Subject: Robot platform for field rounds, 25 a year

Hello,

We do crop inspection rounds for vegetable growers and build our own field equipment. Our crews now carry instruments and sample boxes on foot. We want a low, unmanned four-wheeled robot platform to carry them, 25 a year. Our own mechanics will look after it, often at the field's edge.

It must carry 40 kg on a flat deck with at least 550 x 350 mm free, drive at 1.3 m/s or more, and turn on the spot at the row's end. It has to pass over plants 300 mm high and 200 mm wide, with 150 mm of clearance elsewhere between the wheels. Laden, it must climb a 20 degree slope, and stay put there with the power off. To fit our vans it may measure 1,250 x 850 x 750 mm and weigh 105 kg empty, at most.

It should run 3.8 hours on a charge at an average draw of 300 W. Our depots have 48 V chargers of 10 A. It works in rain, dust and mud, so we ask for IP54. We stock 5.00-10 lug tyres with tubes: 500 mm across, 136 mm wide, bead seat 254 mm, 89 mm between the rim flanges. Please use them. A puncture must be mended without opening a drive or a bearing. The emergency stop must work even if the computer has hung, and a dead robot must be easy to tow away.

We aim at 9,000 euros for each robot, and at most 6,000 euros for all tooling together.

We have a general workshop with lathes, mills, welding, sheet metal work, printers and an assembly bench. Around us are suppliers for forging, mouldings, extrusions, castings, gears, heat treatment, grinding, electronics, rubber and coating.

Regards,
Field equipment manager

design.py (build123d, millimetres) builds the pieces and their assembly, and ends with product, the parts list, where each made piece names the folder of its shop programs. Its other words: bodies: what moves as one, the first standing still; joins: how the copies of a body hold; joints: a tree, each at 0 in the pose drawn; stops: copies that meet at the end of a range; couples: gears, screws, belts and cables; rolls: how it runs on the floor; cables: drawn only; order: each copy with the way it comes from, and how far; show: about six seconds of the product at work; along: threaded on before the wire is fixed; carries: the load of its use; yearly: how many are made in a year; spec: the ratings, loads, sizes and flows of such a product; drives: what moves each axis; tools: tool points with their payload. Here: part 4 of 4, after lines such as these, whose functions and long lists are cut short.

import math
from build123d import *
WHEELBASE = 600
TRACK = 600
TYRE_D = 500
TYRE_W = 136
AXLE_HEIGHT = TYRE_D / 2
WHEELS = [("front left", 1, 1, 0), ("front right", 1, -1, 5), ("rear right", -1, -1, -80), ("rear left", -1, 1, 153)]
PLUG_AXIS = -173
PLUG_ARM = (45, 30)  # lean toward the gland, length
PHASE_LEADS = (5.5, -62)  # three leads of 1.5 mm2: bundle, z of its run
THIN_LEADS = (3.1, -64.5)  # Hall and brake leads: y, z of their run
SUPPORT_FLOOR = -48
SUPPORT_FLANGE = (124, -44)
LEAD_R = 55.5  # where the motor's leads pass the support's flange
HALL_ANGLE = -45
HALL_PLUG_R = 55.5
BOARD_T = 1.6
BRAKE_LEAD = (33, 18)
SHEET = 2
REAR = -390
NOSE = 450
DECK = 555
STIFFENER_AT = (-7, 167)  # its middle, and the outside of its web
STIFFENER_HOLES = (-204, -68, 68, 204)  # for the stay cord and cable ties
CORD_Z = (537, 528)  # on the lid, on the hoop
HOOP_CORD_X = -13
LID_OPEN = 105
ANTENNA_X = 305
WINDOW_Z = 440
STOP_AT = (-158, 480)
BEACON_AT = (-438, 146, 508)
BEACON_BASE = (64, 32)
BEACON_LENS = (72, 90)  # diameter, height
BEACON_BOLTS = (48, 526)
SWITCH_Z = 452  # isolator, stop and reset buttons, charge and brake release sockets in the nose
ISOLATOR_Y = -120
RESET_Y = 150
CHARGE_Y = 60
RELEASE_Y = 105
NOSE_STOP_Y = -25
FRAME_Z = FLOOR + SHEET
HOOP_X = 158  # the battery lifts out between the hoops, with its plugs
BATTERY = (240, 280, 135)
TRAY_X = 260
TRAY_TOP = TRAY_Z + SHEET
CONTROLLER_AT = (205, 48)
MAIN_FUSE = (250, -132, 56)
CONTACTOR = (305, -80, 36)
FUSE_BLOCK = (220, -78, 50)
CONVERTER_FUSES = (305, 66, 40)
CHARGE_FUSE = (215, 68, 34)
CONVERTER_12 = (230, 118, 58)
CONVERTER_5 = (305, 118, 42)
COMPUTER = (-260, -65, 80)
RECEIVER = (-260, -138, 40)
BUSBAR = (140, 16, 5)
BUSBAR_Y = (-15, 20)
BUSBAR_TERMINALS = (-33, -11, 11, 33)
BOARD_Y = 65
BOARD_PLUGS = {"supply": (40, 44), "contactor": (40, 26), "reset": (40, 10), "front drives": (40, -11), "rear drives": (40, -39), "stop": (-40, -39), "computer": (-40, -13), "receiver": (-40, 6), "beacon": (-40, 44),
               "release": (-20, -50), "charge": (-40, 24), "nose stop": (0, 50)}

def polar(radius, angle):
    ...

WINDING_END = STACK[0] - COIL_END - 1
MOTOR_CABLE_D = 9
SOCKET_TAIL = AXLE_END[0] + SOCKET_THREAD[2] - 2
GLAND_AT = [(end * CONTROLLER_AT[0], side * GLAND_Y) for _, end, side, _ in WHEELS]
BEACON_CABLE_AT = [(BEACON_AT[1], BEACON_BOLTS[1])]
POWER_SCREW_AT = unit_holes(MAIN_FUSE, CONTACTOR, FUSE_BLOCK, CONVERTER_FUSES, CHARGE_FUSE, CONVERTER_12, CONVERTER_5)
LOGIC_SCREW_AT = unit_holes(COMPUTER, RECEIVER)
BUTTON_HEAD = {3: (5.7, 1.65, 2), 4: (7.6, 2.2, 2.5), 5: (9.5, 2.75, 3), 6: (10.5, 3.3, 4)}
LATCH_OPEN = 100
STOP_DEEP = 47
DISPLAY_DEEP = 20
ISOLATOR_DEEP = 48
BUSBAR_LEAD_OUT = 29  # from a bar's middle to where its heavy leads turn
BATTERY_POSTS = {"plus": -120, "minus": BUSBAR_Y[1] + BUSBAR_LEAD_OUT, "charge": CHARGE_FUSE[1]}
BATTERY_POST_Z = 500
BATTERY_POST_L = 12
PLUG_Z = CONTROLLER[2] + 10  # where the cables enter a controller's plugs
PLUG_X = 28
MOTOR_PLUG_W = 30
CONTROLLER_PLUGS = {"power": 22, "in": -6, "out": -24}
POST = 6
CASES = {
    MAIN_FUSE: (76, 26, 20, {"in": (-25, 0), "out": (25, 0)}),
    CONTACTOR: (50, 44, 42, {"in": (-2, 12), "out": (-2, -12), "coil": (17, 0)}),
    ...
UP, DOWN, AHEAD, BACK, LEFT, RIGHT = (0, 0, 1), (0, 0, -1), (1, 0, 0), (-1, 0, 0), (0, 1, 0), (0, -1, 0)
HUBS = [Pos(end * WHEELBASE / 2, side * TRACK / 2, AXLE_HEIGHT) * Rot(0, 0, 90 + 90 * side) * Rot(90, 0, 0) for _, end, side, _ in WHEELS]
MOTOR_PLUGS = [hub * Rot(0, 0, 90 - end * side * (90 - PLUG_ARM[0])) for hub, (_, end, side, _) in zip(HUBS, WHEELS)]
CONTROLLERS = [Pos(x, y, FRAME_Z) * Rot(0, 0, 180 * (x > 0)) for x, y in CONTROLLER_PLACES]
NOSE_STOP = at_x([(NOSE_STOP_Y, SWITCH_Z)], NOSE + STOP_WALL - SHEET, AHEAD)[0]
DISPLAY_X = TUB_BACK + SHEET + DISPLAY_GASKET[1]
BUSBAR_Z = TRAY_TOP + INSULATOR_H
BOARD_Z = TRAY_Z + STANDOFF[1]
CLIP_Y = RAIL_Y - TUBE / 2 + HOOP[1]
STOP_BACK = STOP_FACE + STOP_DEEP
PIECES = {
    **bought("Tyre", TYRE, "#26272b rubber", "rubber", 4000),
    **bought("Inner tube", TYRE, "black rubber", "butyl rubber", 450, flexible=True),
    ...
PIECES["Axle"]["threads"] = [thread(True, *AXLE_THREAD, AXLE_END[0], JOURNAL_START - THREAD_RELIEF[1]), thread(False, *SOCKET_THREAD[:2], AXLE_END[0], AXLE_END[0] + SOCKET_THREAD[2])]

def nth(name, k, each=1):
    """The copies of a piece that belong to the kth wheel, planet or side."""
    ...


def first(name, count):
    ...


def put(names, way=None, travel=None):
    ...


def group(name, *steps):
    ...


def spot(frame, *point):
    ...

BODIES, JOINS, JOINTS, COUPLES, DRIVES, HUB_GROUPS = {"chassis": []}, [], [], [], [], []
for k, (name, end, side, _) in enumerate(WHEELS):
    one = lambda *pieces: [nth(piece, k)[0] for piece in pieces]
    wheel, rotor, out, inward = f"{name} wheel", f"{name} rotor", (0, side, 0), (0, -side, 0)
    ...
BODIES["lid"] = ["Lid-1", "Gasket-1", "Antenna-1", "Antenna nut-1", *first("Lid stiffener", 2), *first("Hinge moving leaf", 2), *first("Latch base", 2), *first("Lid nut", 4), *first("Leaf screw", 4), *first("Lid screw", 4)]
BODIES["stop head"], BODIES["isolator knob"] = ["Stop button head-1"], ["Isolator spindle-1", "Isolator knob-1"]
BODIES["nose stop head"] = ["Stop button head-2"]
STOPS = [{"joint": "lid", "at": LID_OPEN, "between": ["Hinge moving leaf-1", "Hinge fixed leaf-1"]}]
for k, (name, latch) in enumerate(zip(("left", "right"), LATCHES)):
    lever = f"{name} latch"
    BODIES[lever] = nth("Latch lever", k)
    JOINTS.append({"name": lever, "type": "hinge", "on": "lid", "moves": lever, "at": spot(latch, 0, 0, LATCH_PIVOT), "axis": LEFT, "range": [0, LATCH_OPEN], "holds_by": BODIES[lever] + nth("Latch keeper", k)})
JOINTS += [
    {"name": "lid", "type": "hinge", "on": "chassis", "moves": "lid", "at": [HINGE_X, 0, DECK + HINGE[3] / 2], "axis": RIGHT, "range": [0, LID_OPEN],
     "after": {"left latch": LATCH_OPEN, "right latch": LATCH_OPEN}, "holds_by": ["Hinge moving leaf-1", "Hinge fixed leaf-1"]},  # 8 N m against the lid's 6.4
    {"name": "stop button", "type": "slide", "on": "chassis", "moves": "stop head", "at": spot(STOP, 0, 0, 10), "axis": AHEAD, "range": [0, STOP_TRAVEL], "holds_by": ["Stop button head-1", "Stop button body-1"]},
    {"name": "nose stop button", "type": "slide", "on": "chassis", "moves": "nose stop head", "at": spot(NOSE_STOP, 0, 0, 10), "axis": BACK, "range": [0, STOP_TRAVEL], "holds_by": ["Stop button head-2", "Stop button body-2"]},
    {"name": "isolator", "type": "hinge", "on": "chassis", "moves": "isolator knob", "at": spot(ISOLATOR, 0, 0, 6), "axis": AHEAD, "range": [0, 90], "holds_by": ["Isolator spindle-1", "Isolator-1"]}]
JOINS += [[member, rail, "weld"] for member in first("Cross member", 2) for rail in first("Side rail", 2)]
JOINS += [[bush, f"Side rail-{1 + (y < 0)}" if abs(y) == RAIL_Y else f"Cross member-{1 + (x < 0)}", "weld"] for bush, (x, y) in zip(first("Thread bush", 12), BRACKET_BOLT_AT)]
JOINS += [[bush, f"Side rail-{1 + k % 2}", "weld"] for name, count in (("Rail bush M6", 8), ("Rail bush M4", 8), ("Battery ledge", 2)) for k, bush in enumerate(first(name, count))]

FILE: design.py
JOINS += [[nut, f"{sheet}-1", "press"] for name, count, sheet in (("Tub nut", 12, "Tub"), ("Display stud", 4, "Tub"), ("Board standoff", 6, "Logic tray"), ("Beacon bracket nut", 2, "Rear panel"),
                                                                  ("Hinge nut", 4, "Rear panel"), ("Lid nut", 4, "Lid"), ("Catch nut", 4, "Cover"), ("Busbar cover nut", 2, "Power tray"),
                                                                  ("Blanking plug", 4, "Rear panel")) for nut in first(name, count)]
JOINS += [[plug, f"Side rail-{1 + k // 2}", "press"] for k, plug in enumerate(first("Tube plug", 4))]  # by ribs that fold over in the tube
JOINS.append(["Isolator knob-1", "Isolator spindle-1", "press"])  # pushed on over a barb once the nut is tight
JOINS += [["Beacon grommet-1", "Rear panel-1", "press"], ["Gasket-1", "Lid-1", "glue"], ["Display gasket-1", "Tub-1", "glue"], *[[clip, f"Deck hoop-{1 + k // 2}", "glue"] for k, clip in enumerate(first("Cable clip", 4))]]
JOINS += [[f"Battery pad-{k}", f"Battery ledge-{k}", "glue"] for k in (1, 2)] + [[stiffener, "Lid-1", "glue"] for stiffener in first("Lid stiffener", 2)]
# Strips, latches, stop housing and beacon bracket are screwed on over seam sealant. It also bonds the tub to the frame, the rear panel to the cover, and this hood to the tub.
# Battery, trays and controllers come out through the hatch, so the hood stays on.
# Screws that pass the skin have sealant on their threads and under their heads, which has no join of its own
JOINS += [[piece, "Tub-1", "glue"] for name, count in (("Corner seal", 4), ("Bush seal", 12), ("Skirt seal", 1), ("Drain", 4), ("Side rail", 2), ("Cross member", 2)) for piece in first(name, count)]
JOINS += [[seal, bush, "glue"] for seal, bush in zip(first("Bush seal", 12), first("Thread bush", 12))] + [[base, "Lid-1", "glue"] for base in first("Latch base", 2)]
JOINS += [[f"{piece}-1", "Cover-1", "glue"] for piece in ("Left nose seal", "Right nose seal", "Rear seal", "Skirt seal", "Rear panel", "Hinge strip", "Catch strip", "Stop plate")]
JOINS += [[f"{piece}-1", "Rear panel-1", "glue"] for piece in ("Rear seal", "Skirt seal", "Stop housing", "Beacon bracket")]

TUB_NUTS, SKIN_SCREWS, UNIT_SCREWS = first("Tub nut", 12), first("Skin screw", 12), first("Unit screw", len(POWER_SCREW_AT + LOGIC_SCREW_AT))
ORDER = [
    group("frame", put(["Side rail-1"]), put(first("Cross member", 2), RIGHT, 20), put(["Side rail-2"], RIGHT, 20), put(first("Thread bush", 12), DOWN, 50),
          put(first("Rail bush M6", 8) + first("Rail bush M4", 8), UP, 15), put(first("Battery ledge", 2), DOWN, 10),
          put(["Tube plug-1", "Tube plug-3"], AHEAD, 15), put(["Tube plug-2", "Tube plug-4"], BACK, 15)),
    group("power tray", put(["Power tray-1"]), put(first("Busbar cover nut", 2), DOWN, 10),
          put(["Main fuse-1", "Contactor-1", "Fuse block-1", "Converter fuses-1", "Charge fuse-1", "Converter 12 V-1", "Converter 5 V-1", *first("Insulator", 4)], UP, 20),
          put(UNIT_SCREWS[:len(POWER_SCREW_AT)] + first("Insulator screw", 4), DOWN, 15), put(first("Busbar", 2), UP, 30), put(first("Busbar screw", 4) + first("Terminal screw", 8), UP, 30),
          put(["Busbar cover-1"], UP, 50), put(first("Busbar cover screw", 2), UP, 45)),
    group("logic tray", put(["Logic tray-1"]), put(first("Board standoff", 6), DOWN, 15), put(["Computer-1", "Receiver-1", "Safety board-1"], UP, 40), put(UNIT_SCREWS[len(POWER_SCREW_AT):], DOWN, 15), put(first("Board screw", 6), UP, 30)),
    group("stop", put(["Stop housing-1"]), put(["Stop button body-1", "Stop button head-1"], BACK, 20), put(["Stop button nut-1"], AHEAD, 25), put(["Stop button contacts-1"], AHEAD, 15)),
    group("rear panel", put(["Rear panel-1"]), put(first("Hinge nut", 4), DOWN, 10), put(first("Beacon bracket nut", 2), AHEAD, 25), put(["@stop"], BACK, 30), put(first("Stop housing screw", 4), AHEAD, 30),
          put(first("Blanking plug", 4), BACK, 10), put(["Beacon bracket-1"], BACK, 10), put(first("Beacon bracket screw", 2), BACK, 15), put(["Beacon grommet-1"], AHEAD, 10),
          put(["Beacon base-1"], UP, 50), put(first("Beacon screw", 2), DOWN, 15), put(["Beacon lens-1"], UP, 60)),
    group("cover", put(["Cover-1"]), put(first("Catch nut", 4), DOWN, 10), put(["Isolator-1", "Isolator spindle-1"], BACK, 35), put(["Isolator nut-1"], AHEAD, 35), put(["Isolator knob-1"], AHEAD, 15),
          put(["Reset button-1", "Charge socket-1", "Release socket-1"], AHEAD, 30), put(["Reset button nut-1", "Charge socket nut-1", "Release socket nut-1"], BACK, 30),
          put(["Stop plate-1"], AHEAD, 10), put(["Stop button body-2", "Stop button head-2"], AHEAD, 20), put(["Stop button nut-2"], BACK, 25), put(["Stop button contacts-2"], BACK, 15),
          put(["@rear panel"], BACK, 40),
          {"put": ["Left nose seal-1", "Right nose seal-1", "Rear seal-1"], "in_place": "poured"}, put(["Hinge strip-1", "Catch strip-1"], UP, 10)),
    group("lid", put(["Lid-1"]), put([*first("Lid nut", 4), *first("Lid stiffener", 2), "Gasket-1"], DOWN, 10), put(["Antenna-1"], UP, 20), put(["Antenna nut-1"], DOWN, 15),
          *[put(nth("Hinge fixed leaf", k) + nth("Hinge moving leaf", k), UP, 10) for k in (0, 1)],
          *[put(nth("Latch base", k) + nth("Latch lever", k), UP, 10) for k in (0, 1)], put(first("Leaf screw", 4), UP, 20), put(first("Lid screw", 4), DOWN, 15)),
    *HUB_GROUPS,
    put(["Tub-1"]), {"put": first("Corner seal", 4), "in_place": "poured"},
    *[put(names, way, 10) for names, way in ((TUB_NUTS[:4], RIGHT), (TUB_NUTS[4:8], LEFT), (TUB_NUTS[8:10], BACK), (TUB_NUTS[10:], AHEAD))],
    put(first("Display stud", 4), BACK, 15), put(["Display gasket-1"], AHEAD, 15), put(["Display-1", "Display screen-1"], AHEAD, 15), put(first("Display nut", 4), AHEAD, 20),
    put([*first("Cable gland", 4), *first("Drain", 4), "Vent-1"], DOWN, 15), put([*first("Gland nut", 4), "Vent nut-1"], UP, 40),

    put(["@frame"], UP, 120), {"put": first("Bush seal", 12), "in_place": "poured"}, *[put([f"@{wheel[0]} bracket"], DOWN, 20) for wheel in WHEELS], put(first("Bracket bolt", 12), DOWN, 35),
    # each motor cable goes up through its gland now, gets its inner plug and is plugged into its controller, before the trays cover it
    put(first("Motor controller", 4) + first("Battery pad", 2), UP, 60), put(first("Controller screw", 16), DOWN, 15),
    put(["Battery-1"], UP, 120), put(first("Battery strap", 2), UP, 110), put(first("Strap screw", 4), UP, 20),
    put(first("Deck hoop", 2), UP, 110), put(first("Hoop screw", 4), UP, 20),
    put(first("Rubber mount", 8), UP, 20), put(["@power tray"], UP, 120), put(["@logic tray"], UP, 120), put(first("Tray screw", 8), UP, 20),
    put(["Cable clip-1", "Cable clip-3"], LEFT, 50), put(["Cable clip-2", "Cable clip-4"], RIGHT, 50),
    put(["@cover"], UP, 170), {"put": ["Skirt seal-1"], "in_place": "poured"},
    *[put(names, way, 15) for names, way in ((SKIN_SCREWS[:4], LEFT), (SKIN_SCREWS[4:8], RIGHT), (SKIN_SCREWS[8:10], AHEAD), (SKIN_SCREWS[10:], BACK))],
    put(["@lid"], UP, 30), put(first("Hinge screw", 4), UP, 20), {"put": first("Latch keeper", 2), "path": [[3, 0, 0.6], [4, 0, 3.5], [12, 0, 0]]}, put(first("Catch screw", 4), UP, 20),
    *[step for k, (name, _, side, _) in enumerate(WHEELS) for step in (put([f"@{name} hub"], (0, side, 0), 65), put([f"@{name} torque plate"], (0, -side, 0), 62),
                                                                       put(nth("Axle nut", k), (0, -side, 0), 45), put(nth("Motor plug", k), (0, -side, 0), 15))],
]


def cable(d, finish, points, bodies=None):
    """A cable through the points, bent at each corner with a radius of three diameters and a little."""
    spots, through = [Vector(*p) for p in points], []
    ways = [(b - a).normalized() for a, b in zip(spots, spots[1:])]
    bodies = bodies or ["chassis"] * len(spots)
    for body, here, before, after in zip(bodies, spots, [ways[0], *ways], [*ways, ways[-1]]):
        reach = (3 * d + 0.5) * math.tan(math.acos(min(before.dot(after), 1)) / 2)
        for at, way in [(here - before * reach, before), (here + after * reach, after)][:2 if reach > 0.01 else 1]:
            through.append([body, [round(v, 2) for v in at], [round(v, 4) for v in way]])
    return {"d": d, "finish": finish, "through": through}


def terminal(unit, name):
    x, y = CASES[unit][3][name]
    return unit[0] + x, unit[1] + y, TRAY_TOP + CASES[unit][2] + POST


def bar(which, k, d):
    """From a busbar's terminal out through the cover's notch; a lead of that diameter lies on the bar."""
    x, y, z, side = TRAY_X + BUSBAR_TERMINALS[k], BUSBAR_Y[which], BUSBAR_Z + BUSBAR[2] + d / 2, 2 * which - 1
    return [(x, y + side * BUTTON_HEAD[5][0] / 2, z), (x, y + side * (BUSBAR_LEAD_OUT if d > 3 else 22), z)]


def socket(name):
    return BOARD_PLUGS[name][0] - TRAY_X, BOARD_PLUGS[name][1] + BOARD_Y, BOARD_Z + BOARD_T


def post(name):
    return BATTERY[0] / 2 + BATTERY_POST_L, BATTERY_POSTS[name], BATTERY_POST_Z


def rise(point, z):
    return [point, (*point[:2], z)]


def drop(point, z):
    return rise(point, z)[::-1]


def arch(start, end, z, *between):
    return [*rise(start, z), *[(x, y, z) for x, y in between], *drop(end, z)]


def from_bar(which, k, d, end, z):
    start, turn = bar(which, k, d)
    return [start, *arch(turn, end, z)]


def plug(k, name, z, reach=30):
    """From a controller's plug up to the height z, between battery and tray."""
    y = CONTROLLER_PLUGS[name]
    return [spot(CONTROLLERS[k], PLUG_X, y, PLUG_Z), *rise(spot(CONTROLLERS[k], PLUG_X + reach, y, PLUG_Z), z)]


def channel(y, front, rear):
    """Along a rail through the clips, from x = front to x = rear."""
    return [(front, y), (rear, y)]


RED, DARK, GREY, ORANGE = "red rubber", "black rubber", "grey rubber", "orange rubber"
ISOLATOR_BACK = NOSE - SHEET - ISOLATOR_DEEP
# Supply rails
#   48 V, 60 A: battery, main fuse, isolator, plus busbar; back by the minus busbar. Leads of 10 mm2, as far as the next fuse.
#   48 V drive rail, 60 A: plus busbar, contactor, fuse block; four branches of 20 A in twin 2.5 mm2 to the controllers.
#   12 V, 10 A: converter behind a fuse of 5 A, to the safety board; it feeds the contactor's coil (0.25 A), four brakes (3.3 A) and the beacon (0.25 A).
#   5 V, 5 A: converter behind a fuse of 5 A, to the computer; it feeds display and receiver.
# Loads and inputs
#   Each motor (10 A, 19 A peak), its Hall board and its brake: that wheel's controller, by one 9 mm cable through the gland to the plug on the axle's end.
#   Brakes: switch Q2 of the safety board, behind the second contacts of both stop buttons in series, by the bus cables through the controllers.
#   Release socket: 12 V from any outside battery lifts the brakes of a dead robot, past Q2; either stop button still drops them.
#   Contactor: switch Q1, behind the first contacts of both stop buttons in series. Beacon: switch Q3. Reset button, receiver, computer: inputs of the safety board.
#   Charge socket: the battery's own charge port, by a fuse of 15 A, for a charger of 10 A; its pilot contact tells the safety board to keep the contactor open.
#   Antenna: the receiver, along the left stiffener and by a loop at the lid's hinge.
# A cable that ends on a terminal ends there in a ring lug or a keyed plug
CABLES = [
    cable(7, RED, [post("plus"), (150, *post("plus")[1:]), *drop(terminal(MAIN_FUSE, "in"), BATTERY_POST_Z)]),
    cable(7, RED, [*rise(terminal(MAIN_FUSE, "out"), 498), *drop((368, ISOLATOR_Y - 12, SWITCH_Z), 498), (ISOLATOR_BACK, ISOLATOR_Y - 12, SWITCH_Z)]),
    cable(7, RED, [*from_bar(0, 3, 7, (368, ISOLATOR_Y + 12, SWITCH_Z), 514), (ISOLATOR_BACK, ISOLATOR_Y + 12, SWITCH_Z)]),
    cable(7, RED, from_bar(0, 1, 7, terminal(CONTACTOR, "in"), 516)),
    cable(7, RED, from_bar(0, 2, 7, terminal(CONVERTER_FUSES, "in"), 519)),
    cable(7, RED, arch(terminal(CONTACTOR, "out"), terminal(FUSE_BLOCK, "plus"), 516)),
    cable(7, DARK, [post("minus"), (162, *post("minus")[1:]), (195, *bar(1, 0, 7)[1][1:]), *bar(1, 0, 7)[::-1]]),
    cable(7, DARK, from_bar(1, 1, 7, terminal(FUSE_BLOCK, "minus"), 526)),
    cable(3, RED, arch(terminal(CONVERTER_FUSES, "12 V"), terminal(CONVERTER_12, "plus"), 510)),
    cable(3, DARK, from_bar(1, 2, 3, terminal(CONVERTER_12, "minus"), 492)),
    cable(3, RED, arch(terminal(CONVERTER_FUSES, "5 V"), terminal(CONVERTER_5, "plus"), 488)),
    cable(3, DARK, from_bar(1, 3, 3, terminal(CONVERTER_5, "minus"), 489)),
    cable(5, ORANGE, [post("charge"), *drop(terminal(CHARGE_FUSE, "in"), BATTERY_POST_Z)]),
    cable(5, ORANGE, [*rise(terminal(CHARGE_FUSE, "out"), 500), (270, 84, 500), (340, 84, 500), (385, CHARGE_Y - 4, SWITCH_Z), (NOSE - 24, CHARGE_Y - 4, SWITCH_Z)]),
    cable(3, GREY, [(NOSE - 24, CHARGE_Y + 4, SWITCH_Z), *arch((400, CHARGE_Y + 4, SWITCH_Z), socket("charge"), 497, *channel(183, 352, -290), (-290, 110))]),
    cable(4, RED, [(NOSE - 20, RELEASE_Y, SWITCH_Z), *arch((405, RELEASE_Y, SWITCH_Z), socket("release"), 505, *channel(176, 345, -280))]),
    cable(6, ORANGE, plug(0, "power", 490) + drop(terminal(FUSE_BLOCK, "front left"), 490)),
    cable(6, ORANGE, plug(1, "power", 492) + drop(terminal(FUSE_BLOCK, "front right"), 492)),
    cable(6, ORANGE, arch(terminal(FUSE_BLOCK, "rear right"), plug(2, "power", 0)[1], 511, *channel(-164, 195, -200), (-200, -26)) + plug(2, "power", 0)[:1]),
    cable(6, ORANGE, arch(terminal(FUSE_BLOCK, "rear left"), plug(3, "power", 0)[1], 520, (212, -130), *channel(-176, 212, -212), (-212, 70)) + plug(3, "power", 0)[:1]),
    cable(5, RED, arch(terminal(CONVERTER_12, "out"), socket("supply"), 497, *channel(161, 190, -220))),
    cable(4, RED, arch(terminal(CONVERTER_5, "out"), terminal(COMPUTER, "supply"), 505, *channel(168, 305, -238), (-238, 0))),
    cable(4, GREY, arch(terminal(CONTACTOR, "coil"), socket("contactor"), 521, (345, -60), *channel(175, 345, -206), (-206, 120))),
    cable(3, GREY, [(NOSE - 20, RESET_Y, SWITCH_Z), *arch((385, RESET_Y, SWITCH_Z), socket("reset"), 513, *channel(182, 345, -196), (-196, 100))]),
    cable(5, GREY, plug(0, "in", 489)[:2] + arch(plug(0, "in", 0)[1], socket("front drives"), 489, (165, 110), (205, 110), *channel(178, 205, -188), (-188, 90))[1:]),
    cable(5, GREY, plug(0, "out", 468, 44) + plug(1, "in", 468, 44)[::-1]),
    cable(5, GREY, plug(3, "in", 478) + drop(socket("rear drives"), 478)),
    cable(5, GREY, plug(3, "out", 466, 44) + plug(2, "in", 466, 44)[::-1]),
    cable(5, "yellow rubber", [(STOP_BACK, *STOP_AT), (-345, *STOP_AT), (-335, -100, 512), (-335, -20, 512), *drop(socket("stop"), 512)]),
    cable(5, "yellow rubber", [spot(NOSE_STOP, 0, 0, -STOP_DEEP), *arch((375, NOSE_STOP_Y, SWITCH_Z), socket("nose stop"), 521, *channel(184, 360, -260))]),
    cable(4, GREY, [(REAR - 12, *BEACON_CABLE_AT[0]), (-350, *BEACON_CABLE_AT[0]), *drop(socket("beacon"), BEACON_BOLTS[1])]),
    cable(3, GREY, arch(socket("computer"), terminal(COMPUTER, "board"), 494, (-312, 10))),
    cable(3, GREY, arch(socket("receiver"), terminal(RECEIVER, "board"), 520, (-275, 30))),
    cable(3, GREY, arch(terminal(RECEIVER, "computer"), terminal(COMPUTER, "receiver"), 494)),
    cable(4, DARK, [(DISPLAY_X + DISPLAY_DEEP, 0, WINDOW_Z), *arch((-350, 0, WINDOW_Z), terminal(COMPUTER, "display"), 500)]),
    cable(3, DARK, [(ANTENNA_X, 0, DECK - 14), (ANTENNA_X, 0, 530), (295, 40, 530), (285, 90, 546), (285, 160, 546), (-305, 160, 546), (-305, 80, 540), (-328, 30, 538), (-328, -138, 538),
                    *drop(terminal(RECEIVER, "antenna"), 538)], ["lid"] * 6 + ["chassis"] * 5),
]
# Two low-stretch stay cords, knotted to length behind their holes in the lid's stiffeners and the rear hoop; they lie in a bight under the shut lid
CORD_X = (STIFFENER_AT[0] + STIFFENER_HOLES[0], HOOP_CORD_X - HOOP_X)
CORD_BIGHT_Y = 30
CABLES += [cable(3, "grey plastic", [(CORD_X[0], side * STIFFENER_AT[1], CORD_Z[0]), *[(x, side * CORD_BIGHT_Y, z) for x, z in zip(CORD_X, CORD_Z)], (CORD_X[1], side * CLIP_Y, CORD_Z[1])],
                 ["lid"] + ["chassis"] * 3) for side in (1, -1)]
for k, (hub, (x, y)) in enumerate(zip(HUBS, GLAND_AT)):
    side, entry = WHEELS[k][2], FRAME_Z + PLUG_Z
    (bundle, run), (aside, thin_run), turn = PHASE_LEADS, THIN_LEADS, 31.5
    gland_foot = AXLE_HEIGHT + (WHEELBASE / 2 - abs(x)) * math.tan(math.radians(PLUG_ARM[0]))
    CABLES += [
        cable(MOTOR_CABLE_D, DARK, [spot(MOTOR_PLUGS[k], PLUG_ARM[1], 0, PLUG_AXIS), (x, y, gland_foot), (x, y, entry), (x, side * (CONTROLLER_AT[1] + MOTOR_PLUG_W / 2), entry)]),
        cable(bundle, "blue rubber", [spot(hub, *p) for p in ((0, 0, SOCKET_TAIL), (0, 0, run), (LEAD_R, 0, run), (LEAD_R, 0, WINDING_END))])]
    for way, finish, end, z in ((-1, GREY, polar(HALL_PLUG_R, HALL_ANGLE), SUPPORT_FLANGE[1]), (1, RED, BRAKE_LEAD, SUPPORT_FLOOR)):
        CABLES.append(cable(2, finish, [spot(hub, *p) for p in ((2.5, way * aside, SOCKET_TAIL), (2.5, way * aside, thin_run), (turn, way * aside, thin_run), (*end, thin_run), (*end, z))]))

WHEEL_JOINTS = [f"{wheel[0]} wheel" for wheel in WHEELS]
PAYLOAD = 40

product = {
    "name": "Four-wheel skid-steer field robot",
    "yearly": 25,
    "pieces": PIECES,
    "bodies": BODIES,
    "joins": JOINS,
    "joints": JOINTS,
    "stops": STOPS,
    "couples": COUPLES,
    "drives": DRIVES,
    "rolls": {"along": AHEAD, "wheels": [[joint, f"Tyre-{k + 1}"] for k, joint in enumerate(WHEEL_JOINTS)]},
    "tools": [{"on": "Lid-1", "at": [0, 0, DECK], "payload_kg": PAYLOAD}],
    "carries": [{"on": ["Lid-1"], "newtons": 10 * PAYLOAD}],
    "cables": CABLES,
    "order": ORDER,
    "show": [{"light": True, "seconds": 0.5}, {"move": {"roll": 1600}, "seconds": 2.2}, {"move": {"roll": 0}, "seconds": 2.2},
             {"move": {"left latch": LATCH_OPEN, "right latch": LATCH_OPEN}, "seconds": 0.4}, {"move": {"lid": LID_OPEN}, "seconds": 1.2}],
    "spec": {"size": [WHEELBASE + TYRE_D, TRACK + TYRE_W, BEACON_AT[2] + BEACON_BASE[1] + BEACON_LENS[1]], "grams": 80000, "volts": 48, "watts": 300, "run_hours": 3.8, "ip": 54},
}
